# Small robot cleaner for hard floors

**Who and why**
- For people in small flats who want daily dust off tile and laminate but won't pay for a mapping robot.
- A small round robot vacuum with side brushes and a mop pad. It wanders, sweeps, vacuums and wipes in one pass.

**Volume and cost**
- 200,000 a year.
- Factory cost: 8 US dollars. Shelf price: about 30.

**Size and mass**
- Body at most 310 mm across and 85 mm high. Soft bristles may reach past the body.
- At most 1.1 kg, empty.

**Performance**
- 90 minutes of cleaning at 3 W from a 3.7 V battery.
- Full charge within 3 hours from a USB port (5 V, 0.5 A).
- Travels at 0.1 m/s or faster, and frees itself from walls and furniture.
- 500 Pa of suction with the inlet shut. Lifts dust, hair, crumbs and grit up to 1 mm.
- Carries 50 g of dust, and 50 g of water in the pad.
- Keeps wiping across floor steps of 1 mm.

**Handling**
- Emptying, pad washing and brush changes need no tools. The battery is reached only with a tool.
- Any cover the user opens takes a 10 N push at its free edge.
- The robot is turned upside down for cleaning, and nothing may drop out.

**Environment and standards**
- Dry indoor rooms, with hair, fine dust and a damp pad.
- IEC 60335-1 and 60335-2-2 for the appliance; IEC 62133-2 for the battery.

**Our means**
- We are a small-appliance maker with a tool room, moulding, presses, machining, painting, textile finishing and electronics assembly. Regular suppliers cover castings, sintered and turned parts, wire goods, fasteners, rubber, foam, motors and batteries.

## Design

## What the brief comes down to

Loaded, the robot may weigh 1.2 kg. It has 3 W for travel, brushes and fan together, and 8 dollars leave little for motors and sensors. Three questions decide the design: how it turns away from a wall, what feeds the brushes, and how much air 2 W can move.

| Choice | Alternatives | Decision |
|---|---|---|
| Steering | Two driven wheels with a sensing bumper; one motor in a swivelling turret | Turret. The other needs a second motor, gearbox and driver, plus a moving bumper and switches |
| Brushes | A motor each; belts from the drive | Belts. A brush needs about 4 mNm at 88 rpm, or 0.04 W, too little to justify two more motors and their leads |
| Fan | 40 or 50 mm wheel on the motor shaft | 50 mm. At equal speed 40 mm gives (40/50)² = 64 % of the pressure |
| Cell | 1,200, 1,300 or 1,500 mAh | 1,300. With 1,200 the run time falls a minute short, and at 0.5 A 1,500 takes 3 h before any taper |

## A turret that finds its own way out

One vertical shaft runs down the swivel axis and turns a level axle through equal mitre gears. On open floor the wheels roll. When the body is blocked, the same torque turns the whole turret until the wheels find a free direction. No wire enters it, so it turns endlessly.

- **Load on the turret:** 1.01 kg loaded is 9.9 N. The wet pad carries about 1.5 N, and I give the turret half the rest: 4.2 N.
- **Torque to swivel:** the wheels scrub 14.25 mm from the axis, so 4.2 × 0.5 × 14.25 = 30 mNm. The brushes add 2 × 4 × 14/20 = 5.6 mNm. Total: about 36 mNm.
- **Torque to travel:** about 1.2 N of drag at a 10 mm wheel radius is 12 mNm, or 18 with brushes. That is below the scrub torque, so the turret holds its heading.
- **Torque available:** a size 130 motor gives 0.9 mNm at 7,500 rpm. Three stages of 43:11 make 59.7:1, and at 75 % efficiency that is 40 mNm.
- **Speed:** 7,500 / 59.7 = 126 rpm on 20 mm tyres, or 0.13 m/s.

At the full 1.1 kg the turret would need about 42 mNm, more than the rated 40. I therefore hold the empty mass near 0.9 kg, with 2 mm walls and a single cell.

At 40 mNm the mitre teeth, at a mean radius of 4 mm, carry 10 N. If turret and wheels jam together, the stalled motor gives over four times that, so the board has to cut it off at once. They are module 0.8 with 12 teeth, and each gear bears on a thrust face 0.05 mm behind it. The turret's 6 mm neck runs in the gearbox base over 9.5 mm, with a nylon thrust washer between turret and base. Inside the neck the shaft runs only in the foot, so a tilted neck can't pinch it.

The motor stands upright, which keeps all three reductions as plain spur gears. It also sets the height: gearbox top at 43 mm, motor 25, strap 2, gap 1 and roof 2 make 73 mm.

## Two brushes that sweep inward

The brushes must turn in opposite senses. One drive pulley sits on the turret shaft, the other on a shaft geared one to one with it. Square rubber belts run from 14 to 20 mm pitch circles. A jammed brush slips its belt and spares the gears.

## Air for 2 W

The impeller's tip runs at 28.8 m/s at 11,000 rpm, and ½ × 1.2 × 28.8² = 498 Pa. I estimate a working flow of 1.6 l/s. The 64 mm inlet narrows to a throat of about 193 mm², where air rises at 8.3 m/s; it reaches about 9 m/s at the top of the bin's chimney.

The inlet's lip stands about 4 mm above the floor in front, to pass over crumbs, and 2 mm behind, to hold them. Air then crosses bin, filter, floor channel and impeller, and leaves through a grille.

The chimney keeps dust from falling back. Below its top the bin holds about 0.18 l, enough for 50 g of grit and crumbs; fluff fills it sooner. The bin has 20 mm front corners and 8 mm rear ones, and the well follows them, so the bin goes in one way only. The shut lid presses it on two sponge gaskets.

## A pad that follows the floor

A plate backs the 166 × 75 mm pad and floats on two posts, 1.3 mm up and 1.2 mm down. Two springs give 2 × 0.064 × 5 = 0.64 N, and 34 g of plate and dry pad add 0.33 N: about 1 N on the floor. Hook-and-loop tape releases the pad for washing.

The pad is 5 mm thick, because 3 mm makes only 37 cm³, too little for 50 g of water. Its cloth is an open polyester pile that weighs at most 0.2 g/cm³ dry. So that the plate keeps its travel, it rises into a recess 2 mm deep in the chassis. The air channel above the recess still has 60 × 7 = 420 mm², over twice the throat.

## The lid as a lever

The lid stops at 100° against the shell's edge, with a lever of only 4.8 mm about the hinge axis. A 10 N push at 181 mm becomes 10 × 181 / 4.8 = 377 N, or about 190 N per pin. The 3.5 mm pins see about 180 MPa in bending. They are hardened, because a bent pin would jam the lid.

## Pieces at 200,000 a year

At this volume every plastic piece earns its own mould, and headed wire replaces turned shafts. Both serve the cost aim.

| Pieces | Material and process | What it asks of the shape |
|---|---|---|
| Chassis, top shell, lid, hatch, hinge caps, button, motor cap, fan seat, fan cover, impeller, mop plate, bin, bin cover | ABS, moulded | Even walls, draft, snaps that draw |
| Gearbox base and cover, retainers, motor pinion | PA6, moulded | Cored bosses and journals |
| Turret halves, gears, pulleys, spindles, wheels | Acetal, moulded | Gates on faces that run free |
| Brush hubs; filter frame | PP, moulded; hubs then drilled | Slanting tuft holes stay out of the mould |
| Tyres; light pipes | TPE; PC, moulded | Tyres strip off the core |
| Axle, turret shaft, reverse shaft | Steel C10C, cold headed, knurled | Steps that serve as stops |
| Hinge pins | Steel 23MnB4, headed, knurled, hardened | Plain pin |
| Mop springs | Stainless 304, coiled | Closed ends |
| Gaskets, cell pad, cell buffer; filter cloth, mop pad | Foam; fabric, die cut | Flat outlines |
| Board | FR4, etched and reflowed | Two layers |

Bought: motors, protected 18650 cell, belts, bristle bundles and anchors, tapes, edge thread, switch, connectors, charge socket, dowel pins, washer and screws.

## Wires above the belts

Four pairs join the board to cell, charge socket and both motors. Forks on the chassis and brush retainers hold the long runs clear of the belts. The drive motor's tags face away from the board, so its lead loops round the motor.

## Putting it together

1. Build the gearbox with the turret open, so that an anvil backs the shaft while gear and pulley go on. Then lay in the axle and close the turret.
2. Fit rear wheels, mop plate and gearbox to the chassis, then spindles, belts and retainers.
3. Add fan, gaskets, board and leads. Close the shell with six screws from below.
4. Drop in the bin, lay the lid's pins in open saddles and snap caps over them.
5. Connect the cell, screw down its hatch, and push on pad and brushes.

The user lifts out the bin, peels off the pad and pulls off the brushes. The cell needs one screw undone.

## Check against the brief

| Target | Verdict |
|---|---|
| 310 mm across, 85 mm high | Met: 280 and 73 mm; bristles reach 22 mm past the rim |
| 1.1 kg | Met: 910 g |
| 90 min at 3 W | Not shown: 3.7 × 1.3 / 3 = 1.60 h on nominal capacity, before the cell's tolerance and the low-cell cut-off; a discharge at 3 W must settle it. 1,200 mAh would give 1.48 h |
| Charge in 3 h | To be tested: 1.3 / 0.5 = 2.6 h plus taper; if that takes over 0.4 h, the board needs a switching charger, which gives the cell more than the port's 0.5 A |
| 0.1 m/s | Met: 0.13 m/s at rated load |
| Frees itself | To be tested: 40 mNm against 36 at a friction of 0.5; the stall cut-off must leave the motor room for grippier floors |
| 500 Pa, 1 mm grit | To be tested: 498 Pa at 11,000 rpm is just short. With the inlet shut the motor runs faster, but leaks cost pressure; if it stays short, the fan motor needs a faster winding |
| 50 g dust, 50 g water | Both to be tested. The bin needs dust of at least 50 / 180 = 0.28 g/cm³; the buyer has yet to say which dust counts. The pad is 16.6 × 7.5 × 0.5 = 62 cm³. Polyester of 1.38 g/cm³ fills 0.2 / 1.38 = 14 % of it, which leaves room for 0.86 × 62 = 53 g of water; weighing soaked samples must show that the cloth holds 50 g |
| 1 mm floor steps | To be tested: the pad has the travel, 1.3 mm up and 1.2 mm down, but the wheels must also find the grip to climb |
| Tool-free care, battery behind a tool | Met for bin, pad and battery; brushes to be tested, at an estimated 25 to 35 N to pull one off |
| 10 N on an open cover | To be tested; the pins hold, at 180 MPa against a yield of over 600 when hardened. The ABS round them is less certain, and its stress is still to be worked out |
| Nothing drops out | To be tested |
| Standards | To be tested once the floor sensors are in; the cell's supplier must show a report to IEC 62133-2 |
| 8 dollars | Not costed; served by one drive motor, belts, no bumper sensors and headed shafts; floor sensors will add to it |

Nothing detects a stair edge, and the axle isn't made to survive the fall. The robot could also land on someone below, so before release it needs floor sensors round the chassis's edge, tested to stop the drive motor before a wheel goes over. That need is missed. Still to be worked out are how many sensors it takes, how far ahead of the wheels they must look, how they read dark floors past bristles and dust, and how their leads reach the board. The model doesn't have these sensors yet.

The low price brings other weaknesses, which stay open until the buyer has answered on them. Once stopped at a stair, the robot waits there to be carried away, because its driver can't reverse the motor. The run time has only six minutes in reserve for an ageing cell, so one that has lost 7 % of its capacity misses the 90. A slippery floor lowers the scrub torque, so the path may curve. Only the close skirt round the turret keeps hair out; if trials wind hair on the axle, it needs guards beside the wheels. Stones coarser than grit stay on the floor.

design.py (build123d, millimetres) builds the pieces and their assembly, and ends with product, the parts list, where each made piece names the folder of its shop programs. Its other words: bodies: what moves as one, the first standing still; joins: how the copies of a body hold; joints: a tree, each at 0 in the pose drawn; after: joints that move first; holds_by: the pair that keeps a setting, or hand, or load; lifted: off the floor for this move; stops: copies that meet at the end of a range; couples: gears, screws, belts and cables; rolls: how it runs on the floor; springs: their two ends; cables: drawn only; order: each copy with the way it comes from, and how far; show: about six seconds of the product at work; comes_out: pulls right out; along: threaded on before the wire is fixed; in_place: wound, tied or threaded where it sits; limbs: a latch, tab or flap that bends as part of its piece; yearly: how many are made in a year; spec: the ratings, loads, sizes and flows of such a product; turn: leaves its place by turning; drives: what moves each axis; tools: tool points with their payload. Part 1 of 3:

FILE: design.py
"""Round bump-and-go floor robot that sweeps, vacuums and wipes. The front is toward -y."""
import math

from build123d import *


def polar(r, angle, about=(0, 0)):
    return about[0] + r * math.cos(math.radians(angle)), about[1] + r * math.sin(math.radians(angle))


def bearing_to(a, b):
    return math.degrees(math.atan2(b[1] - a[1], b[0] - a[0]))


# Mouldings in general
wall, thin_wall, rib = 2, 1.6, 1.2
wall_draft, rib_draft = 1, 0.6
lead_in, play = 0.3, 0.2
boss_d, pilot_d, screw_hole_d, screw_well_d = 6, 2.1, 2.9, 5.4  # for tapping screws 2.6
shaft_d, axle_d, crown_seat_d, shoulder_d = 2, 2.5, 2.8, 3.4  # the steps of the steel shafts
journal_play = 0.1  # in the drive's journals, which are greased like its teeth
press_fit, light_press_fit = 0.03, 0.02  # in acetal, and in ABS and PA6; a knurl carries the torque
tyre_stretch = 0.025

# Body
body_r, height, edge_r = 140, 73, 12
belly_z = 7  # floor clearance
deck_z = belly_z + wall
rim_r, rim_z, skirt_z = 137.1, 25, 21  # the shell laps over the chassis's rim
side_lean = 1.2
pillar_circle_r, pillar_d, pillar_hole_d, pillar_mouth_d = 127, 10, 6.1, 7.6
pillar_z, floor_rib_z, floor_rib_ys, arch_rib_y = 55, 14, (-28, -4), 74
pillars = [polar(pillar_circle_r, 60 * k) for k in range(6)]
grille_slots, grille_pitch, grille_w, grille_y, grille_r = 4, 10.7, 7, 123.5, 133.5

# Inlet, scraper and pad
inlet_w, inlet_rear_y, inlet_corner_y, inlet_front_y = mouth = 64, -44.5, -50.5, -54
throat = 30, -45, -50.5, -52  # the riser narrows to this, so that the air rises at 9 m/s
lip_w, riser_wall, throat_z = 1.2, 3, 18
lip_front_z, lip_rear_z = 4.5, 2  # the lip passes over crumbs in front, and holds them behind
scraper_w, scraper_t, scraper_y, scraper_z = 80, 1.6, -38.5, 1.5
pad_w, pad_l, pad_t, pad_y = 166, 75, 5, 4.5  # open polyester pile, at most 0.2 g/cm3 dry, to hold 50 g of water
pad_z = 0.1  # the stitches stand this much proud of the pile
stitch_band, stitch_pitch, stitch_slant, thread_t, thread_w = 6.5, 3.4, 2.5, 0.3, 0.8
patch_w, patch_l, patch_t, patch_x = 25, 50, 0.7, 55

# The plate behind the pad floats on two posts; its weight and two springs press the pad on the floor with 1 N
mop_inset, mop_gap, mop_t, mop_drop = 1.5, 1, 1.2, 1.2
mop_z, mop_h = pad_z + pad_t, 2 * patch_t + mop_t
mop_lift = deck_z - mop_z - mop_h  # the plate rises into a recess of the chassis
mop_post_x, mop_post_d, mop_cup_d, mop_cup_z = 35, 5.6, 9, 14.8
mop_posts = [(-mop_post_x, pad_y), (mop_post_x, pad_y)]
mop_post_z = mop_cup_z + wall + mop_drop
spring_wire, spring_d, spring_coils, spring_free_l = 0.4, 8, 8, 13.5  # 0.064 N/mm
spring_z = mop_z + mop_t
spring_l = mop_cup_z - spring_z

# Turret
turret_at, turret_turn = (0, -86), -5
well_d, well_lip_d, well_lip_z = 41, 43.4, 6
turret_r, turret_w, turret_wall = 17.5, 22, 1.8
turret_bottom_z, turret_top_z, turret_journal_l = 5, 19.9, 4
neck_d, neck_draft, neck_play = 6, 0.5, 0.12
turret_screws, turret_pegs = [(-8, -8), (8, 8)], [(-8, 8), (8, -8)]
turret_boss_d, turret_pilot_d, peg_d = 4.8, 1.75, 2
skid_w, skid_t, skid_y, skid_z = 7.5, 2.6, 8.5, 3
drive_tyre_d, drive_rim_d, drive_tyre_w, drive_track = 20, 15, 4.4, 28.5
bead_h = 0.5  # keys each tyre on its rim
axle_z, axle_l, axle_collar_l = drive_tyre_d / 2, 31, 3
crown_module, crown_teeth, crown_face, crown_hub, crown_back, crown_hub_d = 0.8, 12, 2.2, (3.7, 8), 7.4, 5.4
crown_thrust = crown_hub[1] + 0.05  # each mitre gear bears on a face of the turret behind it
washer_bore, washer_d, washer_t = 6.4, 12, 1.6  # nylon washer M6

# Gearbox, with places measured from the turret's axis
module, pinion_teeth, wheel_teeth, shift, backlash, pressure_angle = 0.5, 11, 43, 0.35, 0.1, 20
face_w, gear_step, hub_d, output_hub_d, hub_floor = 2.5, 3.2, 4.4, 4.2, 1
gear_centres = module * (pinion_teeth + wheel_teeth) / 2
reverse_centres = module * (wheel_teeth - 2 * shift)
second_way, first_way, motor_way = 180, 225, 255
second_at = polar(gear_centres, second_way)
first_at = polar(gear_centres, first_way, second_at)
motor_at = polar(gear_centres, motor_way, first_at)
box_x, box_y, box_corner = (-46, 22), (-35, 15), 4
box_z, box_top_z = 23, 41
box_lid_z = box_top_z + wall
gear_z = 31
first_z, output_z = gear_z + gear_step, gear_z + play
box_screws = [(x, y) for x in (box_x[0] + box_corner, box_x[1] - box_corner) for y in (box_y[0] + box_corner, box_y[1] - box_corner)]
box_ears, box_ear_w = [(27, 2), (-51, -10), (5, -40)], 8
gear_pin_l, gear_pin_z = 18, 25
shaft_top_z, turret_foot_z, reverse_foot_z = 49.5, axle_z + crown_hub[0], 25
motor_d, motor_flats, motor_l, motor_nose_d, motor_tail_d = 20, 15, 25, 6, 10  # size 130
motor_shaft_l, terminal_pitch, terminal_back, terminal_l = 9.5, 8, 22, 2
cap_screw_x, cap_z, cap_w, cap_l, cap_room = 16, 58, 14, 39, 20.8
cap_rise = box_lid_z + motor_l - cap_z

# Side brushes and their belts
brush_x, brush_y = 82.5, -73
brushes = [(-brush_x, brush_y), (brush_x, brush_y)]
brush_turns = (15, 8)
seat_d, seat_z = 49, 14
hub_outer_d, hub_face_d, hub_z, hub_edge_z, hub_top_z, hub_eye_d = 29, 24, 3, 5.5, 12.5, 5
hub_dish_d, hub_dish = 20, 0.8
tufts, tuft_d, tuft_reach, tuft_dip, tuft_z, tuft_depth = 6, 2.5, 52, 17, 7.6, 5.5
bristles, bristle_w, bristle_spread = 7, 0.5, 1.4
tuft_squeeze = 0.11  # the folded bundle springs against its hole
anchor_t, anchor_w, anchor_fold = 0.25, 1.5, 1  # flat wire in the fold of each tuft
hex_af, hex_z, stud_d, stud_w, barb_d, barb_z = 5, 6.6, 3.5, 1.8, 4.4, 5.2
spindle_d, spindle_bore_d, spindle_boss_d, spindle_boss_z = 7.6, 4.4, 12.4, 43.6
belt_t, belt_z, drive_pulley_d, brush_pulley_d = 1.5, 46.6, 14, 20  # pitch circles
groove_w, flange_h, pulley_w = 1.7, 2, 5
retainer_span, retainer_foot_z, retainer_z, retainer_w = 17.5, 31, 49.6, 9
belt_centres = math.dist(turret_at, brushes[0])
reverse_way = bearing_to(turret_at, brushes[1]) - math.degrees(math.acos(reverse_centres / 2 / belt_centres))
reverse_at = polar(reverse_centres, reverse_way)


def on_turret(place):
    return turret_at[0] + place[0], turret_at[1] + place[1]


pulleys = [turret_at, on_turret(reverse_at)]
belt_ways = [bearing_to(p, b) for p, b in zip(pulleys, brushes)]
retainer_screws = [polar(retainer_span, way + side, b) for b, way in zip(brushes, belt_ways) for side in (90, -90)]

# Rear wheels
rear_x, rear_y, rear_tyre_d, rear_rim_d, rear_tyre_w = 75, 65, 30, 24, 9
rear_wheels = [(-rear_x, rear_y), (rear_x, rear_y)]
rear_z, slot_w, slot_l = rear_tyre_d / 2, 15, 32
rear_pin_d, rear_pin_l = 2.5, 24
arch_z, rear_hub_l, finger_x, finger_w, finger_barb = 32, 14.2, 11, 2, 0.3

# Battery hatch and bay
hatch_x, hatch_w, hatch_l = -102.5, 33, 80
ear_w, hatch_screw_y, grip_y, grip_w, grip_l = 12.5, 45.5, 30, 6, 16
ear_z, ear_seat_z, ear_boss_z, tab_w, tab_l = 10.6, 8.8, 19.6, 12, 3
bay_w, bay_l, bay_z = 29, 76, 32
cell_d, cell_l, cradle_d = 18.6, 68, 19  # 18650 cell with its protection board and sleeve; the bay takes 19 x 70
cell_x, cell_z, cell_front_y, cradle_ys = hatch_x - 4.4, 21.2, -32.3, (-20, 24)
cell_y = cell_front_y + cell_l / 2
cell_socket_at, step_size, step_z = (hatch_x + 10.2, 2), (9.8, 15), 24  # the socket sits in a step beside the cell, near the bay's mouth
cell_socket_z = step_z - 3
cell_pad_w, cell_pad_l, cell_pad_t = 14, 50, 4
buffer_w, buffer_t = 10, 3  # foam that takes up the cell's end play

# Fan and air ways
fan_at, fan_plate_z = (0, 76), 18
fan_z = fan_plate_z + wall
impeller_d, impeller_z, impeller_h, blades, eye_d = 50, 20.8, 7.8, 7, 26
scroll_r, scroll_shift, outlet_w, outlet_l, scroll_z = 28, 4.5, 18, 44, 31
outlet_x = scroll_r + 2 * scroll_shift
fan_screws, fan_flange = [(x, y) for x in (-36, 43) for y in (-18, 18)], 4
channel_w, channel_y, exhaust_x = 60, (15, 98), (-24, 38)
fan_plate_w, fan_plate_y = 96, 10
port_w, port_l, port_y = 56, 9, 22.5
fan_motor_d, fan_motor_l, fan_shaft_l, fan_motor_screw_x, fan_terminal_back = 24, 27, 11, 7, 23  # size 260
gasket_t, gasket_w = 3, 3  # soft closed-cell EPDM sponge, which the bin squeezes by a third

# Bin and filter
bin_w, bin_l, bin_y, bin_wall = 116, 93, -14.5, 1.8
bin_front_corner, bin_rear_corner = 20, 8  # the well has the same corners, so the bin goes in one way only
bin_z, bin_top_z, bin_lip, chimney_z, rail_x = 22, 63.2, 3, 48, 53
bin_give = 0.5  # the lid holds the bin on its gaskets, this far above the rails
lug_w, lug_h, lug_z = 2.4, 1.6, 52.5
clip_w, clip_t, clip_barb_w, clip_barb, thumb_w, thumb_l = 9, 1.35, 6, 0.5, 18, 7
filter_y, filter_t, filter_windows, filter_bar, cloth_t, cloth_seat = 12, 3, (6, 2), 2.5, 0.5, 2
filter_h = bin_top_z - bin_z - bin_wall - play
filter_w = bin_w - 2 * bin_wall - 2 * play
filter_window_field = (98, 29)
detent_z, detent_h, detent_ramp, leaf_l, leaf_t = 49.5, 0.35, 30, 20, 1.05

# Lid, button and top
lid_r, lid_shoulder_y, lid_tongue_w, lid_gap, lid_open = 114, -52, 136, 0.4, 100
lid_swing = 0.4  # more gap ahead of the lid's shoulders, which swing forward as they rise
knuckle_r, knuckle_l, hinge_y, hinge_seat_w = 4, 15, -67, 6.5
hinge_pin_d, hinge_bore_d, hinge_pin_l, hinge_pin_grip = 3.5, 3.48, 20, 13
hinge_z = height - knuckle_r
hinge_cap_w, hinge_cap_l, hinge_leg_l, hinge_leg_t, hinge_barb = 7, 13.4, 4.6, 1.1, 0.5
hinge_cap_z = hinge_z + (hinge_pin_d + play) / 2
hinge_gap = knuckle_r * (math.tan(math.radians(lid_open / 2)) - 1)
recess_z, bin_well_z, bin_gap, finger_bay_d, finger_bay_z = 64.8, 30, 0.85, 40, 46
scoop_w, scoop_l, scoop_y, scoop_z = 42, 22, 119, 50
catch_w, catch_t, catch_y, catch_barb, catch_swing, catch_slot = 20, 1.15, 117, 0.7, 3.2, 3.35
catch_z = scoop_z - wall
lid_rib_xs, lid_rib_end_r, lid_rest_x, lid_rest_y, lid_cross_ys = (8, 22, 33, 42, 49, 55, 60.5, 66), 106, 82, 70, (-46, 55)
ring_r = 123
button_d, button_flange_d, button_flange_t, button_travel = 18, 22, 1.4, 0.25
button_float = 0.5  # between flange and collar, so that the shell never presses the switch
button_play, button_grip = 0.4, 2.5
collar_z, light_well_z = 67, 63
pipe_d, pipe_head_d, pipe_head_h, pipe_gap = 3, 4.4, 1.2, 1.6
pipe_stem_d, pipe_ribs, pipe_rib_d, pipe_rib_l, pipe_crest_d = 2.9, 3, 0.6, 4.5, 3.2  # crush ribs hold each light pipe in its well
light_holes = [(-13.5, -8), (13.5, -8)]

# Electrics, with places on the board measured from the turret's axis
board_x, board_y, board_t, board_z = (-28, 28), (-13, 15), 1.6, 54
board_top_z = board_z + board_t
board_screws = [(-17.5, 3), (17.5, 3)]
sockets = {"cell": (-24.5, 8), "drive": (-24.5, -6), "fan": (24.5, 8), "charge": (24.5, -6)}
plug_pitch, plug_out, socket_h, socket_size, plug_size = 2, 2, 6, (4.5, 5.9), (3.2, 4.7)  # JST PH
cell_socket_size, cell_socket_l, cell_socket_ear = (5.6, 7), 12, 0.5
switch_w, switch_h, switch_legs, switch_top, plunger_d = 6, 3.6, (6.5, 4.5), 9.5, 3.5
jack_way, jack_w, jack_l, jack_rib_r = 12, 7, 14, 130
jack_r = body_r - 0.5
wire_d, wire_fork_at, wire_fork_z, fork_gap = 1.1, (100, -12), 42, 2.8


# Features that the pieces share
def disc(d, at=(0, 0)):
    with BuildSketch() as s:
        with Locations(at):
            Circle(d / 2)
    return s.sketch


def plate(w, l, r=0, at=(0, 0), turn=0):
    with BuildSketch() as s:
        with Locations(at):
            RectangleRounded(w, l, r, rotation=turn) if r else Rectangle(w, l, rotation=turn)
    return s.sketch


def between(xs, ys, r=0, grow=0):
    return plate(xs[1] - xs[0] + 2 * grow, ys[1] - ys[0] + 2 * grow, r and r + grow, (sum(xs) / 2, sum(ys) / 2))


def outline(points, plane=Plane.XY):
    """A polygon; a point's third number rounds that corner."""
    with BuildSketch(plane) as s:
        with BuildLine():
            Polyline(*[p[:2] for p in points], close=True)
        make_face()
        for p in points:
            if len(p) > 2:
                fillet(s.vertices().sort_by_distance((p[0], p[1], 0))[0], p[2])
    return s.sketch


def pull(sketch, z0, z1, lean=wall_draft, mode=Mode.ADD, places=((0, 0),)):
    """Extrudes a plan from z0 up or down to z1; it narrows by the draft on its way."""
    way = (0, 0, math.copysign(1, z1 - z0))
    with BuildPart() as prism:
        extrude(sketch.moved(Pos(0, 0, z0)), abs(z1 - z0), dir=way)
        if lean:
            draft(prism.faces().filter_by(lambda f: abs(f.normal_at().Z) < 0.5), Plane((0, 0, z0), z_dir=way), lean)
    with Locations(*places):
        add(prism.part, mode=mode)


def turned(points, places=((0, 0),), mode=Mode.ADD):
    """Revolves a section of (r, z) points about z at each place."""
    with BuildPart() as ring:
        revolve(outline(points, Plane.XZ), Axis.Z)
    with Locations(*places):
        add(ring.part, mode=mode)


def slope(rise, lean=wall_draft):
    return abs(rise) * math.tan(math.radians(lean))


def post(d, z0, z1, places=((0, 0),), lean=rib_draft):
    turned([(0, z0), (d / 2, z0), (d / 2 - slope(z1 - z0, lean), z1), (0, z1)], places)


def bore(d, mouth_z, end_z, places=((0, 0),), lean=0, lead=lead_in):
    """A cored hole with a lead-in at its mouth."""
    mouth = [(d / 2 + lead, mouth_z), (d / 2, mouth_z + math.copysign(lead, end_z - mouth_z))] if lead else [(d / 2, mouth_z)]
    turned([(0, mouth_z), *mouth, (d / 2 - slope(end_z - mouth_z, lean), end_z), (0, end_z)], places, Mode.SUBTRACT)


def screw_boss(z0, z1, places):
    post(boss_d + 2 * slope(z1 - z0, rib_draft), z0, z1, places)


def pilot(mouth_z, end_z, places):
    bore(pilot_d, mouth_z, end_z, places, rib_draft)


def sideways(points, x0, x1, mode=Mode.ADD, places=((0, 0),)):
    """Extrudes a section of (y, z) points from x0 to x1."""
    with BuildPart() as bar:
        extrude(outline(points, Plane.YZ.offset(x0)), x1 - x0, dir=(1, 0, 0))
    with Locations(*places):
        add(bar.part, mode=mode)


def arch(w, z0, axis_z, y=0):
    """The section of a notch that is open at z0 and round about a pin."""
    foot, top = w / 2 + slope(axis_z - z0), axis_z + math.copysign(w / 2, axis_z - z0)
    return [(y - foot, z0), (y + foot, z0), (y + w / 2, top, 0.45 * w), (y - w / 2, top, 0.45 * w)]


def rod(d, x0, x1, y, z, mode=Mode.ADD):
    with Locations(((x0 + x1) / 2, y, z)):
        Cylinder(d / 2, abs(x1 - x0), rotation=(0, 90, 0), mode=mode)


# Body
def inlet_plan(size, grow=0):
    w, rear_y, corner_y, front_y = size
    x = w / 2 + grow
    with BuildSketch() as s:
        with BuildLine():
            Polyline((-x, corner_y - grow), (-x, rear_y + grow), (x, rear_y + grow), (x, corner_y - grow))
            ThreePointArc((x, corner_y - grow), (0, front_y - grow), (-x, corner_y - grow))
        make_face()
        fillet(s.vertices(), 1.5 + grow)
    return s.sketch


def funnel(grow, z0, z1, mode=Mode.ADD):
    loft([inlet_plan(size, grow).moved(Pos(0, 0, z)) for size, z in ((mouth, z0), (throat, z1))], ruled=True, mode=mode)


def hatch_plan(grow=0, x=0):
    w, l, ear = hatch_w / 2 + grow, hatch_l / 2 + grow, ear_w / 2 + grow
    end, r = hatch_screw_y + ear, 0.8 + grow
    return outline([(x - w, -l, r), (x + w, -l, r), (x + w, l, r), (x + ear, l, 2.5 - grow), (x + ear, end, 5 + grow), (x - ear, end, 5 + grow), (x - ear, l, 2.5 - grow), (x - w, l, r)])


def dish(inset, top_z):
    """The section of the chassis's skin, or of a surface that lies inset from it."""
    r, z = rim_r - inset, belly_z + inset
    return [(0, z), (r - slope(rim_z - z, side_lean), z, edge_r - inset), (r + slope(top_z - rim_z, side_lean), top_z), (0, top_z)]


pin_sides = [Location((x, y, 0), (0, 0, turn)) for x, y in rear_wheels for turn in (0, 180)]
fan_bosses = [(fan_at[0] + x, fan_at[1] + y) for x, y in fan_screws]
jack_place = Rot(0, 0, jack_way)
notch_w = rear_pin_d + play
finger_z = rear_z - 1.2
tab_top_z = deck_z + thin_wall


def tab_slot():
    with BuildPart() as slot:
        pull(between((hatch_x - tab_w / 2 - 0.5, hatch_x + tab_w / 2 + 0.5), (-hatch_l / 2 - play, -bay_l / 2 + 1)), deck_z, tab_top_z + lead_in, 0)
    return slot.part


def make_chassis():
    root_z = belly_z + wall / 2
    hatch_screw = [(hatch_x, hatch_screw_y)]
    bay_at = (hatch_x, 0)
    mounts = [on_turret(p) for p in box_ears]
    mop_w, mop_l = pad_w - 2 * (mop_inset - mop_gap), pad_l - 2 * (mop_inset - mop_gap)
    with BuildPart() as dish_part:
        turned(dish(0, rim_z))
        turned(dish(wall, rim_z + 1), mode=Mode.SUBTRACT)
    with BuildPart() as part:
        # Suction channel and exhaust chamber
        exhaust_y = (channel_y[1] + thin_wall, body_r)
        pull(between((-channel_w / 2, channel_w / 2), channel_y, 3, thin_wall), root_z, fan_plate_z, rib_draft)
        pull(between(exhaust_x, exhaust_y, 3, thin_wall), root_z, fan_plate_z, rib_draft)
        pull(between((-channel_w / 2, channel_w / 2), channel_y, 3), fan_plate_z, belly_z, rib_draft, Mode.SUBTRACT)
        pull(between(exhaust_x, exhaust_y, 3), fan_plate_z, belly_z, rib_draft, Mode.SUBTRACT)
        screw_boss(root_z, fan_plate_z, fan_bosses)
        # Screw pillars, brush seats, spindle bosses and gearbox mounts
        post(pillar_d, root_z, pillar_z, pillars)
        post(seat_d + 2 * wall, root_z, seat_z + wall, brushes, wall_draft)
        post(spindle_boss_d, seat_z, spindle_boss_z, brushes)
        screw_boss(seat_z, retainer_foot_z, retainer_screws)
        screw_boss(root_z, box_z, mounts)
        # Riser, cups for the mop's springs, wheel arches and battery bay
        funnel(riser_wall, root_z, fan_z)
        pull(plate(mop_w + 2 * wall, mop_l + 2 * wall, 4 + wall, (0, pad_y)), root_z, deck_z + wall)  # roof of the mop plate's recess
        post(mop_cup_d + 2 * thin_wall, root_z, mop_cup_z + wall, mop_posts, wall_draft)
        pull(plate(slot_w + 2 * thin_wall, slot_l + 2 * thin_wall, 2 + thin_wall), root_z, arch_z + wall, places=rear_wheels)
        pull(hatch_plan(wall, hatch_x), root_z, deck_z + wall)
        pull(plate(ear_w + 2 * wall, ear_w + 2 * wall, 6, hatch_screw[0]), root_z, ear_z + wall)
        pull(plate(bay_w + 2 * wall, bay_l + 2 * wall, 3, bay_at), root_z, bay_z + wall)
        screw_boss(ear_z, ear_boss_z, hatch_screw)
        # Bin rails, floor ribs, wire fork and the jack's rib with its gussets
        pull(plate(thin_wall, bin_l - 10), root_z, bin_z - bin_give, rib_draft, places=[(-rail_x, bin_y), (rail_x, bin_y)])
        pull(plate(2 * rail_x, rib), root_z, floor_rib_z, rib_draft, places=[(0, y) for y in floor_rib_ys])
        pull(plate(rear_x - channel_w / 2 - slot_w / 2 - thin_wall, rib), root_z, floor_rib_z, rib_draft,
             places=[(side * (rear_x + channel_w / 2 - slot_w / 2) / 2, arch_rib_y) for side in (-1, 1)])
        pull(plate(10, wall + 0.4, at=wire_fork_at), root_z, wire_fork_z + 4, rib_draft)
        pull(plate(fork_gap, 5, at=wire_fork_at), wire_fork_z + 4, wire_fork_z - 1.5, mode=Mode.SUBTRACT)
        pull(plate(wall + 0.4, jack_w + 9, at=(jack_rib_r, 0)), root_z, rim_z + jack_w, rib_draft, places=[jack_place])
        pull(plate(5, jack_w + 2 * play, at=(jack_rib_r, 0)), rim_z + jack_w, rim_z, rib_draft, Mode.SUBTRACT, [jack_place])
        for side in (-1, 1):
            pull(plate(16, rib + 0.2, at=(jack_rib_r, side * jack_w / 2)), root_z + 0.3, rim_z - 1, rib_draft, places=[jack_place])
        turned(dish(wall / 2, height), mode=Mode.INTERSECT)
        add(dish_part.part)
        # Lips round the turret and the inlet, and the scraper
        post(well_lip_d, root_z, well_lip_z, [turret_at], 5)
        pull(inlet_plan(mouth, lip_w + 0.2), root_z, lip_rear_z, 2)
        sideways([(inlet_front_y - 2, lip_front_z), (inlet_rear_y - 1, lip_rear_z), (inlet_rear_y - 1, 0), (inlet_front_y - 2, 0)], -inlet_w, inlet_w, Mode.SUBTRACT)
        pull(plate(scraper_w, scraper_t, 0.7, (0, scraper_y)), root_z, scraper_z)
        # Openings and recesses of the underside
        bore(well_d, deck_z, well_lip_z, [turret_at])
        pull(inlet_plan(mouth), belly_z, 0, -wall_draft, Mode.SUBTRACT)
        funnel(0, belly_z, throat_z, Mode.SUBTRACT)
        pull(inlet_plan(throat), throat_z, fan_z, mode=Mode.SUBTRACT)
        pull(plate(mop_w, mop_l, 4, (0, pad_y)), belly_z, deck_z, mode=Mode.SUBTRACT)
        bore(mop_cup_d, deck_z, mop_cup_z, mop_posts, wall_draft)
        bore(mop_post_d + play, mop_cup_z, mop_cup_z + wall, mop_posts)
        bore(seat_d, belly_z, seat_z, brushes, wall_draft, 0.5)
        well_r = pillar_hole_d / 2
        turned([(0, belly_z - 1), (pillar_mouth_d / 2, belly_z - 1), (well_r, deck_z - 0.5), (well_r - slope(pillar_z - wall - deck_z, 0.5), pillar_z - wall), (0, pillar_z - wall)],
               [Location((*p, 0), (0, 0, 90 + bearing_to((0, 0), p))) for p in pillars], Mode.SUBTRACT)
        bore(screw_hole_d, pillar_z - wall, pillar_z, pillars)
        pull(plate(slot_w, slot_l, 2), belly_z, arch_z, mode=Mode.SUBTRACT, places=rear_wheels)
        for k in range(grille_slots):
            x = (k - (grille_slots - 1) / 2) * grille_pitch
            ends = [(u, math.sqrt(grille_r ** 2 - u * u), 0.8) for u in (x + grille_w / 2, x - grille_w / 2)]
            pull(outline([(x - grille_w / 2, grille_y, 0.8), (x + grille_w / 2, grille_y, 0.8), *ends]), belly_z, fan_plate_z - 1, mode=Mode.SUBTRACT)
        # Forks for the wheel pins: a saddle in the arch's wall, two barbed fingers and an end post
        sideways(arch(notch_w, belly_z, rear_z - play / 2), 0, rear_pin_l / 2 + play, Mode.SUBTRACT, pin_sides)
        foot = notch_w / 2 + slope(rear_z - belly_z)
        for side in (-1, 1):
            finger = [(foot - 0.06, belly_z), (foot + rib, belly_z), (foot + rib - 0.15, rear_z + 1), (notch_w / 2 + 0.05, rear_z + 1), (notch_w / 2, rear_z - 0.3),
                      (rear_pin_d / 2 - finger_barb, finger_z), (foot - 0.15, finger_z - 1.6)]
            sideways([(side * y, z) for y, z in finger], finger_x - finger_w / 2, finger_x + finger_w / 2, places=pin_sides)
        pull(plate(thin_wall, thin_wall, at=(rear_pin_l / 2 + play + thin_wall / 2, 0)), root_z, rear_z + 1, rib_draft, places=pin_sides)
        # Hatch recess; bay with its cradles, cell stop, tab slot and the socket's step
        pull(hatch_plan(play, hatch_x), belly_z, deck_z, mode=Mode.SUBTRACT)
        pull(plate(ear_w + play, ear_w + play, 5, hatch_screw[0]), deck_z, ear_z, mode=Mode.SUBTRACT)
        pull(plate(bay_w, bay_l, 1, bay_at), deck_z, bay_z, mode=Mode.SUBTRACT)
        pull(plate(bay_w + 1, thin_wall), bay_z + 1, cell_z + 2, rib_draft, places=[(hatch_x, y) for y in cradle_ys])
        with Locations((cell_x, cell_y, cell_z + (cell_d - cradle_d) / 2)):
            Cylinder(cradle_d / 2, cell_l - 10, rotation=(90, 0, 0), mode=Mode.SUBTRACT)
        pull(between((hatch_x - bay_w / 2 - 0.5, cell_x + 3), (cell_front_y - thin_wall, cell_front_y)), bay_z + 1, cell_z - 3, rib_draft)
        pull(plate(*step_size, at=cell_socket_at), bay_z + 1, step_z)
        pull(plate(step_size[0] - 2 * thin_wall, step_size[1] - 2 * thin_wall, at=cell_socket_at), bay_z + wall, step_z + wall, mode=Mode.SUBTRACT)
        add(tab_slot(), mode=Mode.SUBTRACT)
        pull(plate(tab_w + 1, 5, at=(hatch_x, -hatch_l / 2 - 2.5)), deck_z + wall + 1, deck_z, 0, Mode.SUBTRACT)
        pull(plate(cell_socket_size[0] + play, cell_socket_size[1] + play, at=cell_socket_at), step_z + wall, step_z, -rib_draft, Mode.SUBTRACT)
        # Journals and pilots
        bore(spindle_d + play + 2 * slope(spindle_boss_z - seat_z, 0.5), spindle_boss_z, seat_z, brushes, 0.5)
        pilot(retainer_foot_z, seat_z + wall, retainer_screws)
        pilot(box_z, deck_z + 1, mounts)
        pilot(fan_plate_z, deck_z, fan_bosses)
        pilot(ear_z, ear_boss_z, hatch_screw)
    return part.part


def make_hatch():
    """Its origin lies on the outer face."""
    top, screw = wall, [(0, hatch_screw_y)]
    ear_top, seat = ear_z - belly_z, ear_seat_z - belly_z
    with BuildPart() as part:
        pull(hatch_plan(), top, 0)
        pull(plate(ear_w - 0.4, ear_w - 0.4, 5, screw[0]), top, ear_top)
        pull(plate(ear_w - 4, ear_w - 4, 3.5, screw[0]), 0, seat, 5, Mode.SUBTRACT)
        bore(screw_hole_d, seat, ear_top, screw, lead=0)
        pull(plate(grip_w, grip_l, grip_w / 2 - 0.1, (0, grip_y)), 0, 0.6, 10, Mode.SUBTRACT)
        front, tab_top = -hatch_l / 2, tab_top_z - belly_z
        sideways([(front + 5, top), (front + 4, tab_top), (front - tab_l + 0.5, tab_top), (front - tab_l, tab_top - 0.6), (front - tab_l, top)], -tab_w / 2, tab_w / 2)
    return part.part


def lid_plan(grow=0, front_grow=0, swing=0):
    x, front_y = lid_tongue_w / 2 + grow, hinge_y - knuckle_r - front_grow
    y, r = lid_shoulder_y - grow - swing, lid_r + grow
    corner = math.sqrt(r * r - y * y)
    with BuildSketch() as s:
        with BuildLine():
            Polyline((-corner, y), (-x, y), (-x, front_y), (x, front_y), (x, y), (corner, y))
            ThreePointArc((corner, y), (0, r), (-corner, y))
        make_face()
        shoulder = s.vertices().group_by(Axis.Y)[-1].sort_by(Axis.X)
        fillet([shoulder[0], shoulder[-1]], 10 + grow)
        fillet([s.vertices().sort_by_distance((side * x, y, 0))[0] for side in (-1, 1)], 6 - grow)
    return s.sketch


def bin_plan(grow=0):
    x, front, rear = bin_w / 2 + grow, (bin_y - bin_l / 2 - grow, bin_front_corner + grow), (bin_y + bin_l / 2 + grow, bin_rear_corner + grow)
    return outline([(-x, *front), (x, *front), (x, *rear), (-x, *rear)])


def jack_notch():
    with BuildPart() as notch:
        pull(plate(20, jack_w + 1, at=(body_r + 5, 0)), skirt_z, rim_z + jack_w + 0.1, 2, places=[jack_place])
    return notch.part


hinge_ends = [Location((side * lid_tongue_w / 2, hinge_y, 0), (0, 0, 90 - 90 * side)) for side in (-1, 1)]
hinge_cap_x = lid_gap + play, lid_gap + play + hinge_cap_l
hinge_well_x, hinge_well_z = (hinge_seat_w, hinge_seat_w + hinge_leg_l + 1), recess_z - wall + 0.3
pipe_head_z = height - pipe_head_h


def make_top_shell():
    def dome(inset, low_z):
        r, z = body_r - inset, height - inset
        return [(0, low_z), (r + slope(skirt_z - low_z, side_lean), low_z), (r - slope(z - skirt_z, side_lean), z, edge_r - inset), (0, z)]

    root_z, under_z = height - wall / 2, recess_z - wall
    bays = [(side * bin_w / 2, bin_y) for side in (-1, 1)]
    lights = [on_turret(p) for p in light_holes]
    with BuildPart() as part:
        turned(dome(0, skirt_z))
        turned(dome(wall, skirt_z - 1), mode=Mode.SUBTRACT)
        # Lid recess, bin well with finger bays, the catch's scoop and the hinge pins' seats
        pull(lid_plan(lid_gap + wall, hinge_gap + wall, lid_swing), root_z, under_z)
        pull(bin_plan(bin_gap + wall), under_z + 1, bin_well_z)
        post(finger_bay_d + 2 * wall, under_z + 1, finger_bay_z - wall, bays, wall_draft)
        pull(plate(scoop_w + 2 * wall, scoop_l + 2 * wall, 8 + wall, (0, scoop_y)), height - wall + 0.2, catch_z)
        pull(plate(hinge_cap_l + 1, hinge_cap_w + 2 * wall, at=(hinge_cap_l / 2 + 1.5, 0)), root_z, hinge_well_z, places=hinge_ends)
        # Screw bosses with their gussets, the button's collar and two light wells
        screw_boss(root_z, pillar_z, pillars)
        pull(plate(10, rib, at=(pillar_circle_r - 6.5, 0)), root_z, height - 10, rib_draft, places=[Rot(0, 0, 60 * k) for k in (1, 2, 4, 5)])
        post(button_d + 2 * (button_play + wall), root_z, collar_z, [turret_at])
        post(pipe_d + 2 * thin_wall, root_z, light_well_z, lights)
        pull(lid_plan(lid_gap, hinge_gap, lid_swing), height, recess_z, mode=Mode.SUBTRACT)
        # The front edge is relieved in the middle, so that the open lid bears on it only beside its pins
        pull(plate(lid_tongue_w - 2 * knuckle_l, 3, 0.5, (0, hinge_y - knuckle_r - hinge_gap + 0.9)), height, hinge_z, mode=Mode.SUBTRACT)
        pull(bin_plan(bin_gap), recess_z, bin_well_z, mode=Mode.SUBTRACT)
        bore(finger_bay_d, recess_z, finger_bay_z, bays, wall_draft, 0)
        pull(plate(scoop_w, scoop_l, 8, (0, scoop_y)), height, scoop_z, mode=Mode.SUBTRACT)
        # The slot's rear edge takes the barb, and its front edge stops the catch before it is overbent
        pull(plate(catch_w + 2.4, catch_slot, 0.5, (0, catch_y + play + 0.3 - catch_slot / 2)), scoop_z, catch_z, 8, Mode.SUBTRACT)
        # Each hinge pin drops into a saddle; a cap closes it, and snaps into the well beyond
        pull(between((0, hinge_cap_x[1] + play), (-hinge_cap_w / 2 - play, hinge_cap_w / 2 + play)), height, hinge_cap_z, mode=Mode.SUBTRACT, places=hinge_ends)
        pull(between(hinge_well_x, (-hinge_cap_w / 2 - 0.1, hinge_cap_w / 2 + 0.1)), hinge_cap_z, hinge_well_z, rib_draft, Mode.SUBTRACT, hinge_ends)
        sideways(arch(hinge_pin_d + play, hinge_cap_z, hinge_z), 0, hinge_seat_w + 1, Mode.SUBTRACT, hinge_ends)
        # The collar's lower lead-in finds the button as the shell comes down
        collar_r = button_d / 2 + button_play
        turned([(0, collar_z), (collar_r + 1, collar_z), (collar_r, collar_z + 1), (collar_r + 0.05, height - 0.5), (collar_r + 0.5, height), (0, height)], [turret_at], Mode.SUBTRACT)
        bore(pipe_head_d + 0.1, height, pipe_head_z, lights, lead=0)
        bore(pipe_d - 2 * light_press_fit, pipe_head_z, light_well_z, lights, rib_draft)
        pilot(pillar_z, height - wall, pillars)
        add(jack_notch(), mode=Mode.SUBTRACT)
        turned([(ring_r - 0.7, height), (ring_r - 0.4, height - 0.5), (ring_r + 0.4, height - 0.5), (ring_r + 0.7, height)], mode=Mode.SUBTRACT)
    return part.part


catch_tip_z = catch_z - 0.5
catch_face = [(catch_y - 0.25, height), (catch_y, catch_z - 0.1), (catch_y + play + catch_barb, catch_z - 0.1), (catch_y + play + catch_barb, catch_tip_z)]


def make_lid():
    under_z, front_y, rib_z = height - wall, hinge_y - knuckle_r, bin_top_z + bin_wall
    with BuildPart() as catch:
        sideways([*catch_face, (catch_y - 0.5, catch_tip_z - 2.6), (catch_y - catch_t, catch_tip_z - 2.6), (catch_y - catch_t - 0.45, hinge_z, 0.6),
                  (lid_r - 1.4, hinge_z), (lid_r - 1.4, height)], -catch_w, catch_w)
        pull(plate(catch_w, 30, at=(0, catch_y)), height, catch_tip_z - 3, rib_draft, Mode.INTERSECT)
    with BuildPart() as beam:
        # The hinge's edge is a channel, with a boss for a pin at each end
        sideways([(front_y, hinge_z), (front_y, hinge_z - knuckle_r + 0.05, knuckle_r - 0.1), (hinge_y + knuckle_r, hinge_z - knuckle_r + 0.05, 0.5),
                  (hinge_y + knuckle_r + 0.1, under_z + 0.3), (hinge_y - 2, under_z + 0.3)], 0.1 - lid_tongue_w / 2, lid_tongue_w / 2 - 0.1)
    with BuildPart() as part:
        pull(lid_plan(), hinge_z, height)
        sideways([(front_y, hinge_z - 1), (front_y, height, knuckle_r), (body_r, height), (body_r, hinge_z - 1)], -body_r, body_r, Mode.INTERSECT)
        pull(lid_plan(-thin_wall, -wall - 0.7), hinge_z, under_z, 5, Mode.SUBTRACT)
        add(beam.part)
        webs = [0, *lid_rib_xs[1:4], lid_tongue_w / 2 - knuckle_l + thin_wall / 2]
        for x0, x1 in zip(webs, webs[1:]):
            pull(plate(x1 - x0 - thin_wall, 3, 0.5), recess_z, under_z - 0.2, mode=Mode.SUBTRACT, places=[(side * (x0 + x1) / 2, hinge_y - 0.2) for side in (-1, 1)])
        # The ribs carry the open lid's load from the hinge; shut, the inner ones press the bin on its gaskets and the outer two rest on the recess's floor
        for x in lid_rib_xs:
            pull(between((-rib / 2, rib / 2), (hinge_y + 1.5, round(math.sqrt(lid_rib_end_r ** 2 - x * x)))), under_z + 0.2, rib_z, rib_draft, places=[(-x, 0), (x, 0)])
        pull(plate(2 * lid_rest_x, rib), under_z + 0.5, rib_z + 0.5, rib_draft, places=[(0, y) for y in lid_cross_ys])
        pull(between((-rib / 2, rib / 2), (lid_cross_ys[0] - 1, lid_rest_y)), under_z + 0.5, recess_z, rib_draft, places=[(-lid_rest_x, 0), (lid_rest_x, 0)])
        bore(hinge_bore_d, 0, -hinge_pin_grip, [end * Pos(0, 0, hinge_z) * Rot(0, 90, 0) for end in hinge_ends], lead=0.5)
        add(catch.part)
    return part.part


hinge_barb_z = hinge_well_z - play  # room for the barbs to click in
hinge_leg_face = [(hinge_cap_w / 2 - 0.15, hinge_cap_z), (hinge_cap_w / 2 - 0.05, hinge_barb_z), (hinge_cap_w / 2 + hinge_barb, hinge_barb_z),
                  (hinge_cap_w / 2 + hinge_barb, hinge_barb_z - 0.45)]


def make_hinge_cap():
    """Its origin lies on the floor, under the end of the lid's hinge."""
    y, tip_z = hinge_cap_w / 2 - 0.15, hinge_barb_z - 2.15
    leg = [*hinge_leg_face, (y - 0.2, tip_z), (y - hinge_leg_t + 0.1, tip_z), (y - hinge_leg_t, hinge_cap_z)]
    with BuildPart() as legs:
        for side in (-1, 1):
            sideways([(side * u, z) for u, z in leg], 0, hinge_cap_l)
        pull(plate(hinge_leg_l, 2 * hinge_cap_w, at=(sum(hinge_well_x) / 2, 0)), hinge_cap_z, tip_z, rib_draft, Mode.INTERSECT)
    with BuildPart() as part:
        pull(between(hinge_cap_x, (-y, y)), hinge_cap_z, height)
        add(legs.part)
    return part.part


def make_light_pipe():
    """Its origin lies under the head, whose top is frosted."""
    low = board_top_z + pipe_gap - pipe_head_z
    r, rib_r, ramp_z = pipe_stem_d / 2 - slope(low, rib_draft), pipe_rib_d / 2, 1 - pipe_rib_l
    with BuildPart() as part:
        turned([(0, low), (r - lead_in, low), (r, low + lead_in), (pipe_stem_d / 2, 0), (pipe_head_d / 2, 0), (pipe_head_d / 2 - 0.03, pipe_head_h, 0.4), (0, pipe_head_h)])
        turned([(0, 0), (rib_r, 0), (rib_r - slope(ramp_z, rib_draft), ramp_z), (0, -pipe_rib_l)], PolarLocations(pipe_crest_d / 2 - rib_r, pipe_ribs).local_locations)
    return part.part


def make_button():
    """Its stem is pushed on the switch's plunger, whose end is its origin."""
    foot_z = board_top_z + switch_top
    top, flange, r = height - foot_z, collar_z - button_float - foot_z, button_d / 2
    with BuildPart() as part:
        stem_r = plunger_d / 2 + 1
        turned([(0, -button_grip), (stem_r, -button_grip), (stem_r + 0.1, top - thin_wall), (r - thin_wall - 0.1, top - thin_wall), (r - thin_wall, flange - button_flange_t),
                (button_flange_d / 2, flange - button_flange_t), (button_flange_d / 2, flange), (r, flange), (r - 0.1, top, 1), (0, top)])
        bore(plunger_d - 2 * light_press_fit, -button_grip, 0)
        bore(plunger_d - 0.7, 0, top - thin_wall, lean=rib_draft, lead=0)
    return part.part


# Turret
def turret_plan(grow=0):
    with BuildSketch() as s:
        Circle(turret_r + grow)
        Rectangle(turret_w + 2 * grow, 3 * turret_r, mode=Mode.INTERSECT)
    return s.sketch


def journal_pads(root_z):
    """They lengthen the axle's journals, and one takes the thrust of its mitre gear."""
    pull(between((crown_thrust, turret_w / 2 - 1), (-crown_hub_d / 2, crown_hub_d / 2)), 0, root_z, -0.5, places=[Rot(0, 0, 0), Rot(0, 0, 180)])


def make_turret_body():
    """Its origin is where the axle crosses the swivel."""
    top, neck_top = turret_top_z - axle_z, gear_z - axle_z
    tip_r = neck_d / 2 - slope(neck_top - top, neck_draft)
    with BuildPart() as part:
        pull(turret_plan(), 0, top)
        pull(turret_plan(-turret_wall), 0, crown_thrust, mode=Mode.SUBTRACT)
        post(turret_boss_d + 0.3, top - 1, 0, turret_screws + turret_pegs, wall_draft)
        journal_pads(top - 1)
        turned([(0, top), (neck_d / 2, top), (tip_r, neck_top - lead_in), (tip_r - lead_in, neck_top), (0, neck_top)])
        # The shaft runs only in the neck's foot, so that the neck can't pinch it
        bore(shoulder_d + journal_play, crown_thrust, crown_thrust + turret_journal_l)
        bore(shoulder_d + 0.5, neck_top, crown_thrust + turret_journal_l, lean=rib_draft, lead=0)
        bore(turret_pilot_d, 0, crown_thrust, turret_screws, rib_draft)
        bore(peg_d + 0.15, 0, crown_thrust, turret_pegs, rib_draft)
        rod(axle_d + journal_play, -turret_w, turret_w, 0, 0, Mode.SUBTRACT)
    return part.part


def make_turret_cover():
    low = turret_bottom_z - axle_z
    hump_r, hump_x = crown_module * crown_teeth / 2 + 1, (-crown_back - 0.4, -2.2)
    with BuildPart() as hump:
        rod(2 * (hump_r + 1.4), hump_x[0] - 1.4, hump_x[1] + 1.4, 0, 0)
        pull(plate(turret_w, 2 * hump_r + 3), low + 1, -2 * hump_r, 0, Mode.INTERSECT)
    with BuildPart() as part:
        pull(turret_plan(), 0, low)
        add(hump.part)
        pull(turret_plan(-turret_wall), 0, low + thin_wall, mode=Mode.SUBTRACT)
        journal_pads(low + 1)
        rod(2 * hump_r, *hump_x, 0, 0, Mode.SUBTRACT)
        post(turret_boss_d, low + 1, 0, turret_screws)
        post(turret_boss_d - 1, low + 1, 0, turret_pegs)
        turned([(0, 0), (peg_d / 2, 0), (peg_d / 2, 2.2), (peg_d / 2 - lead_in, 2.5), (0, 2.5)], turret_pegs)
        pull(plate(skid_w, skid_t, 0.4), low, skid_z - axle_z, 5, places=[(0, -skid_y), (0, skid_y)])
        bore(2.4, low, 0, turret_screws)
        rod(axle_d + journal_play, -turret_w, turret_w, 0, 0, Mode.SUBTRACT)
    return part.part


def half_tooth(r, size, teeth, moved=0):
    """Half the angle that an involute tooth fills at radius r."""
    a = math.radians(pressure_angle)
    base = size * teeth / 2 * math.cos(a)
    b = math.acos(base / max(r, base))
    return math.degrees((math.pi / 2 + 2 * moved * math.tan(a) - backlash / 2 / size) / teeth + math.tan(a) - a - math.tan(b) + b)


def make_crown_gear():
    """A straight mitre gear; its origin is the apex of the pitch cone."""
    r, k = crown_module * crown_teeth / 2, math.sqrt(0.5)
    cone, toe = r / k, 1 - crown_face * k / r
    tip, root = crown_module * k, 1.2 * crown_module * k
    virtual = crown_teeth / k

    def gap(size):
        radii = [cone + h * crown_module for h in (-1.2, -0.5, 0.3, 1.15)]
        side = [polar(q, 180 / virtual - half_tooth(q, crown_module, virtual)) for q in radii]
        left, right = ([((u - cone) * size, way * v * size) for u, v in side] for way in (1, -1))
        with BuildSketch(Plane((r * size, 0, r * size), x_dir=(k, 0, -k), z_dir=(k, 0, k))) as s:
            with BuildLine():
                Polyline(left[1], left[0], right[0], right[1])
                ThreePointArc(*right[1:])
                Line(right[3], left[3])
                ThreePointArc(*left[:0:-1])
            make_face()
        return s.sketch

    with BuildPart() as space:
        loft([gap(0.6), gap(1.4)], ruled=True)
    with BuildPart() as part:
        turned([(0, crown_hub[0]), ((r - root) * toe - 0.2, crown_hub[0]), ((r + tip) * toe, (r - tip) * toe), (r + tip, r - tip), (r + tip + 0.03, crown_back),
                (crown_hub_d / 2, crown_back), (crown_hub_d / 2, crown_hub[1]), (0, crown_hub[1])])
        with PolarLocations(0, crown_teeth):
            add(space.part, mode=Mode.SUBTRACT)
        # Either end may stop on a shaft's shoulder
        for end in crown_hub:
            bore(crown_seat_d - press_fit, end, sum(crown_hub) / 2, lead=play)
    return part.part


def wheel_section(rim_d, w, hub, hub_ends, web):
    """Hub, web and a rim with a bead that keys the tyre."""
    r, h, inner = rim_d / 2, w / 2, rim_d / 2 - 1.5
    half = lambda s, end: [(0, end), (hub / 2 - 0.1, end), (hub / 2, s * web / 2), (inner - 0.1, s * web / 2), (inner, s * h), (r - 0.05, s * h), (r, s * 0.7), (r + bead_h - 0.02, s * 0.4)]
    return half(-1, hub_ends[0]) + [(r + bead_h, 0)] + half(1, hub_ends[1])[::-1]


def tyre_section(outer_d, rim_d, w, shoulder):
    r, big, h = rim_d / 2 * (1 - tyre_stretch), outer_d / 2, w / 2
    return [(r, -h), (big, -h, shoulder), (big, h, shoulder), (r, h), (r, 0.75), (r + bead_h + 0.1, 0.45), (r + bead_h + 0.1, -0.45), (r, -0.75)]


def make_drive_wheel():
    inner_end = (turret_w - drive_track) / 2 + play
    with BuildPart() as part:
        turned(wheel_section(drive_rim_d, drive_tyre_w, 5.6, (inner_end, drive_tyre_w / 2), thin_wall))
        bore(axle_d - press_fit, inner_end, (axle_l - drive_track) / 2)  # it bottoms on the axle's end
    return part.part


def make_drive_tyre():
    with BuildPart() as part:
        turned(tyre_section(drive_tyre_d, drive_rim_d, drive_tyre_w, 2.1))
    return part.part


def make_rear_wheel():
    with BuildPart() as part:
        turned(wheel_section(rear_rim_d, rear_tyre_w, 6, (-rear_hub_l / 2, rear_hub_l / 2), wall))
        bore(rear_pin_d + play, rear_hub_l / 2, -rear_hub_l / 2)
    return part.part


def make_rear_tyre():
    with BuildPart() as part:
        turned(tyre_section(rear_tyre_d, rear_rim_d, rear_tyre_w, 2))
    return part.part


def pin_section(d, length, point=lead_in):
    return [(0, 0), (d / 2 - point, 0), (d / 2, point), (d / 2, length - point), (d / 2 - point, length), (0, length)]


def make_pin(d, length, point=lead_in):
    with BuildPart() as part:
        turned(pin_section(d, length, point))
    return part.part


def step(d, z, next_d):
    return [(d / 2, z), (next_d / 2, z)]


# Each gear stops on a shoulder, and on its way clears the thinner, knurled end that takes a wheel or pulley
seat_x, collar_x = axle_l / 2 - crown_hub[1], axle_l / 2 - crown_hub[0]
axle_section = [*pin_section(axle_d, axle_l)[:3], (axle_d / 2, seat_x + 0.1), (crown_seat_d / 2, seat_x + 0.5), *step(crown_seat_d, collar_x, shoulder_d),
                *step(shoulder_d, collar_x + axle_collar_l, axle_d), *pin_section(axle_d, axle_l)[3:]]
shaft_head = [*step(shoulder_d, output_z, axle_d), (axle_d / 2, box_lid_z - 0.3), (shaft_d / 2, box_lid_z + play), *pin_section(shaft_d, shaft_top_z)[3:]]
turret_shaft_section = [*[(r, turret_foot_z + z) for r, z in pin_section(crown_seat_d, 0)[:3]], *step(crown_seat_d, axle_z + crown_hub[1], shoulder_d), *shaft_head]
reverse_shaft_section = [*[(r, reverse_foot_z + z) for r, z in pin_section(shoulder_d, 0)[:3]], *shaft_head]


def make_drive_axle():
    with BuildPart() as part:
        turned(axle_section)
    return part.part


def make_turret_shaft():
    with BuildPart() as part:
        turned(turret_shaft_section)
    return part.part


def make_reverse_shaft():
    with BuildPart() as part:
        turned(reverse_shaft_section)
    return part.part


def make_hinge_pin():
    return make_pin(hinge_pin_d, hinge_pin_l)


# Gearbox
def gear_plan(teeth):
    moved = shift if teeth == pinion_teeth else -shift
    pitch = module * teeth / 2
    root, tip = pitch - module * (1.25 - moved), pitch + module * (1 + moved)
    start = max(root, pitch * math.cos(math.radians(pressure_angle)))
    radii = (start, (start + tip) / 2, tip)
    flank = lambda side, rs: [polar(r, side * half_tooth(r, module, teeth, moved)) for r in rs]
    down = [start, root] if start > root else [root]
    with BuildLine() as tooth:
        ThreePointArc(*flank(-1, radii))
        Line(*flank(-1, [tip]), *flank(1, [tip]))
        ThreePointArc(*flank(1, radii[::-1]))
        Polyline(*flank(1, down), *[polar(r, 360 / teeth - half_tooth(r, module, teeth, moved)) for r in down[::-1]])
    with BuildSketch() as s:
        add(Face(Wire([e.rotate(Axis.Z, 360 * k / teeth) for k in range(teeth) for e in tooth.edges()])))
    return s.sketch


pinion_z = box_lid_z - motor_shaft_l - hub_floor
pinion_l, cluster_l, output_hub_l = box_top_z + play - pinion_z, gear_step + face_w, box_top_z - output_z - 0.3


def make_motor_pinion():
    with BuildPart() as part:
        pull(gear_plan(pinion_teeth), 0, pinion_l - 1, 0)
        post(hub_d + 0.4, pinion_l - 1, pinion_l)
        bore(shaft_d - light_press_fit, pinion_l, hub_floor)  # it bottoms on the shaft's end
    return part.part


def make_cluster_gear():
    with BuildPart() as part:
        pull(gear_plan(pinion_teeth), 0, gear_step, 0)
        pull(gear_plan(wheel_teeth), gear_step, gear_step + face_w, 0)
        bore(shaft_d + journal_play, 0, cluster_l)
    return part.part


def make_output_gear():
    with BuildPart() as part:
        pull(gear_plan(wheel_teeth), 0, face_w, 0)
        post(output_hub_d, face_w, output_hub_l, lean=0.3)
        bore(axle_d - press_fit, 0, output_hub_l)
    return part.part

def make_gearbox_base():
    floor_z, thrust_z = box_z + wall, turret_top_z + washer_t
    skirt_r = well_d / 2 - play
    with BuildPart() as part:
        pull(between(box_x, box_y, box_corner), box_z, box_top_z, rib_draft)
        pull(between(box_x, box_y, box_corner, -wall), box_top_z, floor_z, rib_draft, Mode.SUBTRACT)
        for ear in box_ears:
            turn = 0 if box_y[0] < ear[1] < box_y[1] else 90
            inward = -math.copysign(3, ear[1] if turn else ear[0])
            pull(plate(box_ear_w + 6, box_ear_w, box_ear_w / 2 - 0.1, polar(inward, turn, ear), turn), box_z, floor_z)
        # The skirt lines the turret's well, and pilots the gearbox in the chassis
        turned([(0, box_z), (skirt_r - 1.2, box_z), (skirt_r - 1, belly_z), (skirt_r - lead_in, belly_z), (skirt_r, belly_z + lead_in), (skirt_r + 0.25, box_z),
                (skirt_r + 0.2, floor_z), (0, floor_z)])
        post(washer_d - 1.5, box_z, thrust_z)
        post(neck_d + 2 * wall, floor_z, gear_z)
        screw_boss(floor_z, box_top_z, box_screws)
        post(hub_d + 0.4, floor_z, gear_z - 0.1, [second_at])
        post(hub_d + 0.4, floor_z, first_z - 0.1, [first_at])
        post(shoulder_d + 2 * thin_wall, floor_z, gear_z, [reverse_at])
        bore(neck_d + neck_play - 2 * slope(washer_t, neck_draft), thrust_z, gear_z, lean=neck_draft)
        bore(shaft_d - 2 * light_press_fit, gear_z - 0.1, gear_pin_z, [second_at])
        bore(shaft_d - 2 * light_press_fit, first_z - 0.1, gear_pin_z, [first_at])
        bore(shoulder_d + journal_play, gear_z, reverse_foot_z, [reverse_at])
        pilot(box_top_z, floor_z + 3, box_screws)
        bore(screw_hole_d, floor_z, box_z, box_ears, lead=0)
    return part.part


def motor_plan(grow=0, at=(0, 0)):
    with BuildSketch() as s:
        with Locations(at):
            Circle(motor_d / 2 + grow)
            Rectangle(2 * motor_d, motor_flats + 2 * grow, mode=Mode.INTERSECT)
    return s.sketch


cap_screws = [(motor_at[0] + side * cap_screw_x, motor_at[1]) for side in (-1, 1)]


def make_gearbox_cover():
    socket_z = box_lid_z + 8
    with BuildPart() as part:
        pull(between(box_x, box_y, box_corner, -0.1), box_top_z, box_lid_z)
        # Four lips locate it in the base
        inset = wall + 0.1 + rib / 2
        pull(plate(40, rib), box_top_z, box_top_z - 1.5, 8, places=[(sum(box_x) / 2, y) for y in (box_y[0] + inset, box_y[1] - inset)])
        pull(plate(rib, 24), box_top_z, box_top_z - 1.5, 8, places=[(x, sum(box_y) / 2) for x in (box_x[0] + inset, box_x[1] - inset)])
        pull(motor_plan(play + thin_wall, motor_at), box_lid_z, socket_z, rib_draft)
        pull(motor_plan(play, motor_at), socket_z, box_lid_z, rib_draft, Mode.SUBTRACT)
        screw_boss(box_lid_z, cap_z, cap_screws)
        screw_boss(box_lid_z, board_z, board_screws)
        post(hub_d, box_top_z, gear_z + cluster_l + play, [second_at])
        post(hub_d, box_top_z, first_z + cluster_l + play, [first_at])
        pin_end_z = gear_pin_z + gear_pin_l + play
        post(hub_d - 0.6, box_lid_z, pin_end_z + 1.1, [first_at, second_at], 3)
        bore(shaft_d + journal_play / 2, gear_z + cluster_l + play, pin_end_z, [second_at])
        bore(shaft_d + journal_play / 2, first_z + cluster_l + play, pin_end_z, [first_at])
        bore(axle_d + journal_play, box_top_z, box_lid_z, [(0, 0), reverse_at])
        bore(motor_nose_d + 0.1, box_lid_z, box_top_z, [motor_at])  # centres the motor, and so sets the first mesh
        bore(screw_hole_d, box_lid_z, box_top_z, box_screws, lead=0)
        pilot(cap_z, box_lid_z, cap_screws)
        pilot(board_z, box_lid_z, board_screws)
    return part.part


def make_motor_cap():
    """A strap over the drive motor; its origin lies under the ears."""
    with BuildPart() as part:
        pull(plate(cap_l, cap_w, 4), 0, wall)
        pull(plate(cap_room + 2 * wall, cap_w), 0, cap_rise + wall)
        pull(plate(cap_room, 2 * cap_w), 0, cap_rise, mode=Mode.SUBTRACT)
        bore(motor_tail_d + play, cap_rise, cap_rise + wall)
        bore(screw_hole_d, wall, 0, [(-cap_screw_x, 0), (cap_screw_x, 0)], lead=0)
    return part.part


# Belts and brushes
def groove(pitch_d, z=0):
    """A pulley's rim from its lower flange to its upper one."""
    r = (pitch_d - belt_t) / 2
    lower = [(r + flange_h, -pulley_w / 2), (r + flange_h, -groove_w / 2 - 0.6), (r, -groove_w / 2)]
    return [(q, z + h) for q, h in lower] + [(q, z - h) for q, h in lower[::-1]]


def make_drive_pulley():
    inner, low, high = (drive_pulley_d - belt_t) / 2 - thin_wall, box_lid_z + play - belt_z, shaft_top_z - belt_z
    with BuildPart() as part:
        turned([(0, low), (2.4, low), (2.4, -pulley_w / 2), *groove(drive_pulley_d), (inner, pulley_w / 2), (inner - 0.1, -0.8), (2.5, -0.8), (2.4, high + hub_floor), (0, high + hub_floor)])
        bore(shaft_d - press_fit, low, high)  # it bottoms on the shaft's end
    return part.part


def make_belt():
    """Square rubber belt as it lies on its pulleys; the drive pulley's axis is its origin."""
    def loop(grow):
        small, big = drive_pulley_d / 2 + grow, brush_pulley_d / 2 + grow
        a, far = math.degrees(math.acos((small - big) / belt_centres)), (belt_centres, 0)
        with BuildSketch() as s:
            with BuildLine():
                ThreePointArc(polar(small, a), (-small, 0), polar(small, -a))
                Line(polar(small, -a), polar(big, -a, far))
                ThreePointArc(polar(big, -a, far), polar(big, 0, far), polar(big, a, far))
                Line(polar(big, a, far), polar(small, a))
            make_face()
        return s.sketch

    with BuildPart() as part:
        pull(loop(belt_t / 2), -belt_t / 2, belt_t / 2, 0)
        pull(loop(-belt_t / 2), -belt_t / 2, belt_t / 2, 0, Mode.SUBTRACT)
    return part.part


def hexagon(af):
    with BuildSketch() as s:
        RegularPolygon(af / 2, 6, major_radius=False, rotation=30)
    return s.sketch


pulley_top_z = belt_z + pulley_w / 2


def make_brush_spindle():
    r, inner = spindle_d / 2, (brush_pulley_d - belt_t) / 2 - thin_wall
    under_z, web_z = belt_z - pulley_w / 2, belt_z - 0.6
    neck_r = r + slope(spindle_boss_z - seat_z, 0.5)
    with BuildPart() as part:
        turned([(0, hub_top_z + 0.1), (r - lead_in, hub_top_z + 0.15), (r, hub_top_z + 0.5), (r, seat_z), (neck_r, spindle_boss_z), (spindle_boss_d / 2 - 0.5, spindle_boss_z + 0.04),
                (spindle_boss_d / 2 - 0.4, under_z - 0.2), *groove(brush_pulley_d, belt_z), (inner, pulley_top_z), (inner - 0.1, web_z), (r + 0.1, web_z), (r, pulley_top_z), (0, pulley_top_z)])
        bore(spindle_bore_d, pulley_top_z, hub_top_z + wall, lean=rib_draft)
        # Hexagon 5 AF and a split, barbed stud for the brush
        pull(hexagon(hex_af), hub_top_z + 1, hex_z, 0)
        turned([(0, hub_z + 0.3), (stud_d / 2 - 0.3, hub_z + 0.3), (barb_d / 2, barb_z - 0.55), (barb_d / 2, barb_z - 0.45), (stud_d / 2, barb_z), (stud_d / 2, hex_z), (0, hex_z)])
        pull(plate(barb_d, 2 * barb_d), hub_z, hex_z, 0, Mode.SUBTRACT, [(side * (stud_w + barb_d) / 2, 0) for side in (-1, 1)])
        pull(plate(2 * hex_af, rib), hub_z, hub_top_z + 0.7, 0, Mode.SUBTRACT)
    return part.part
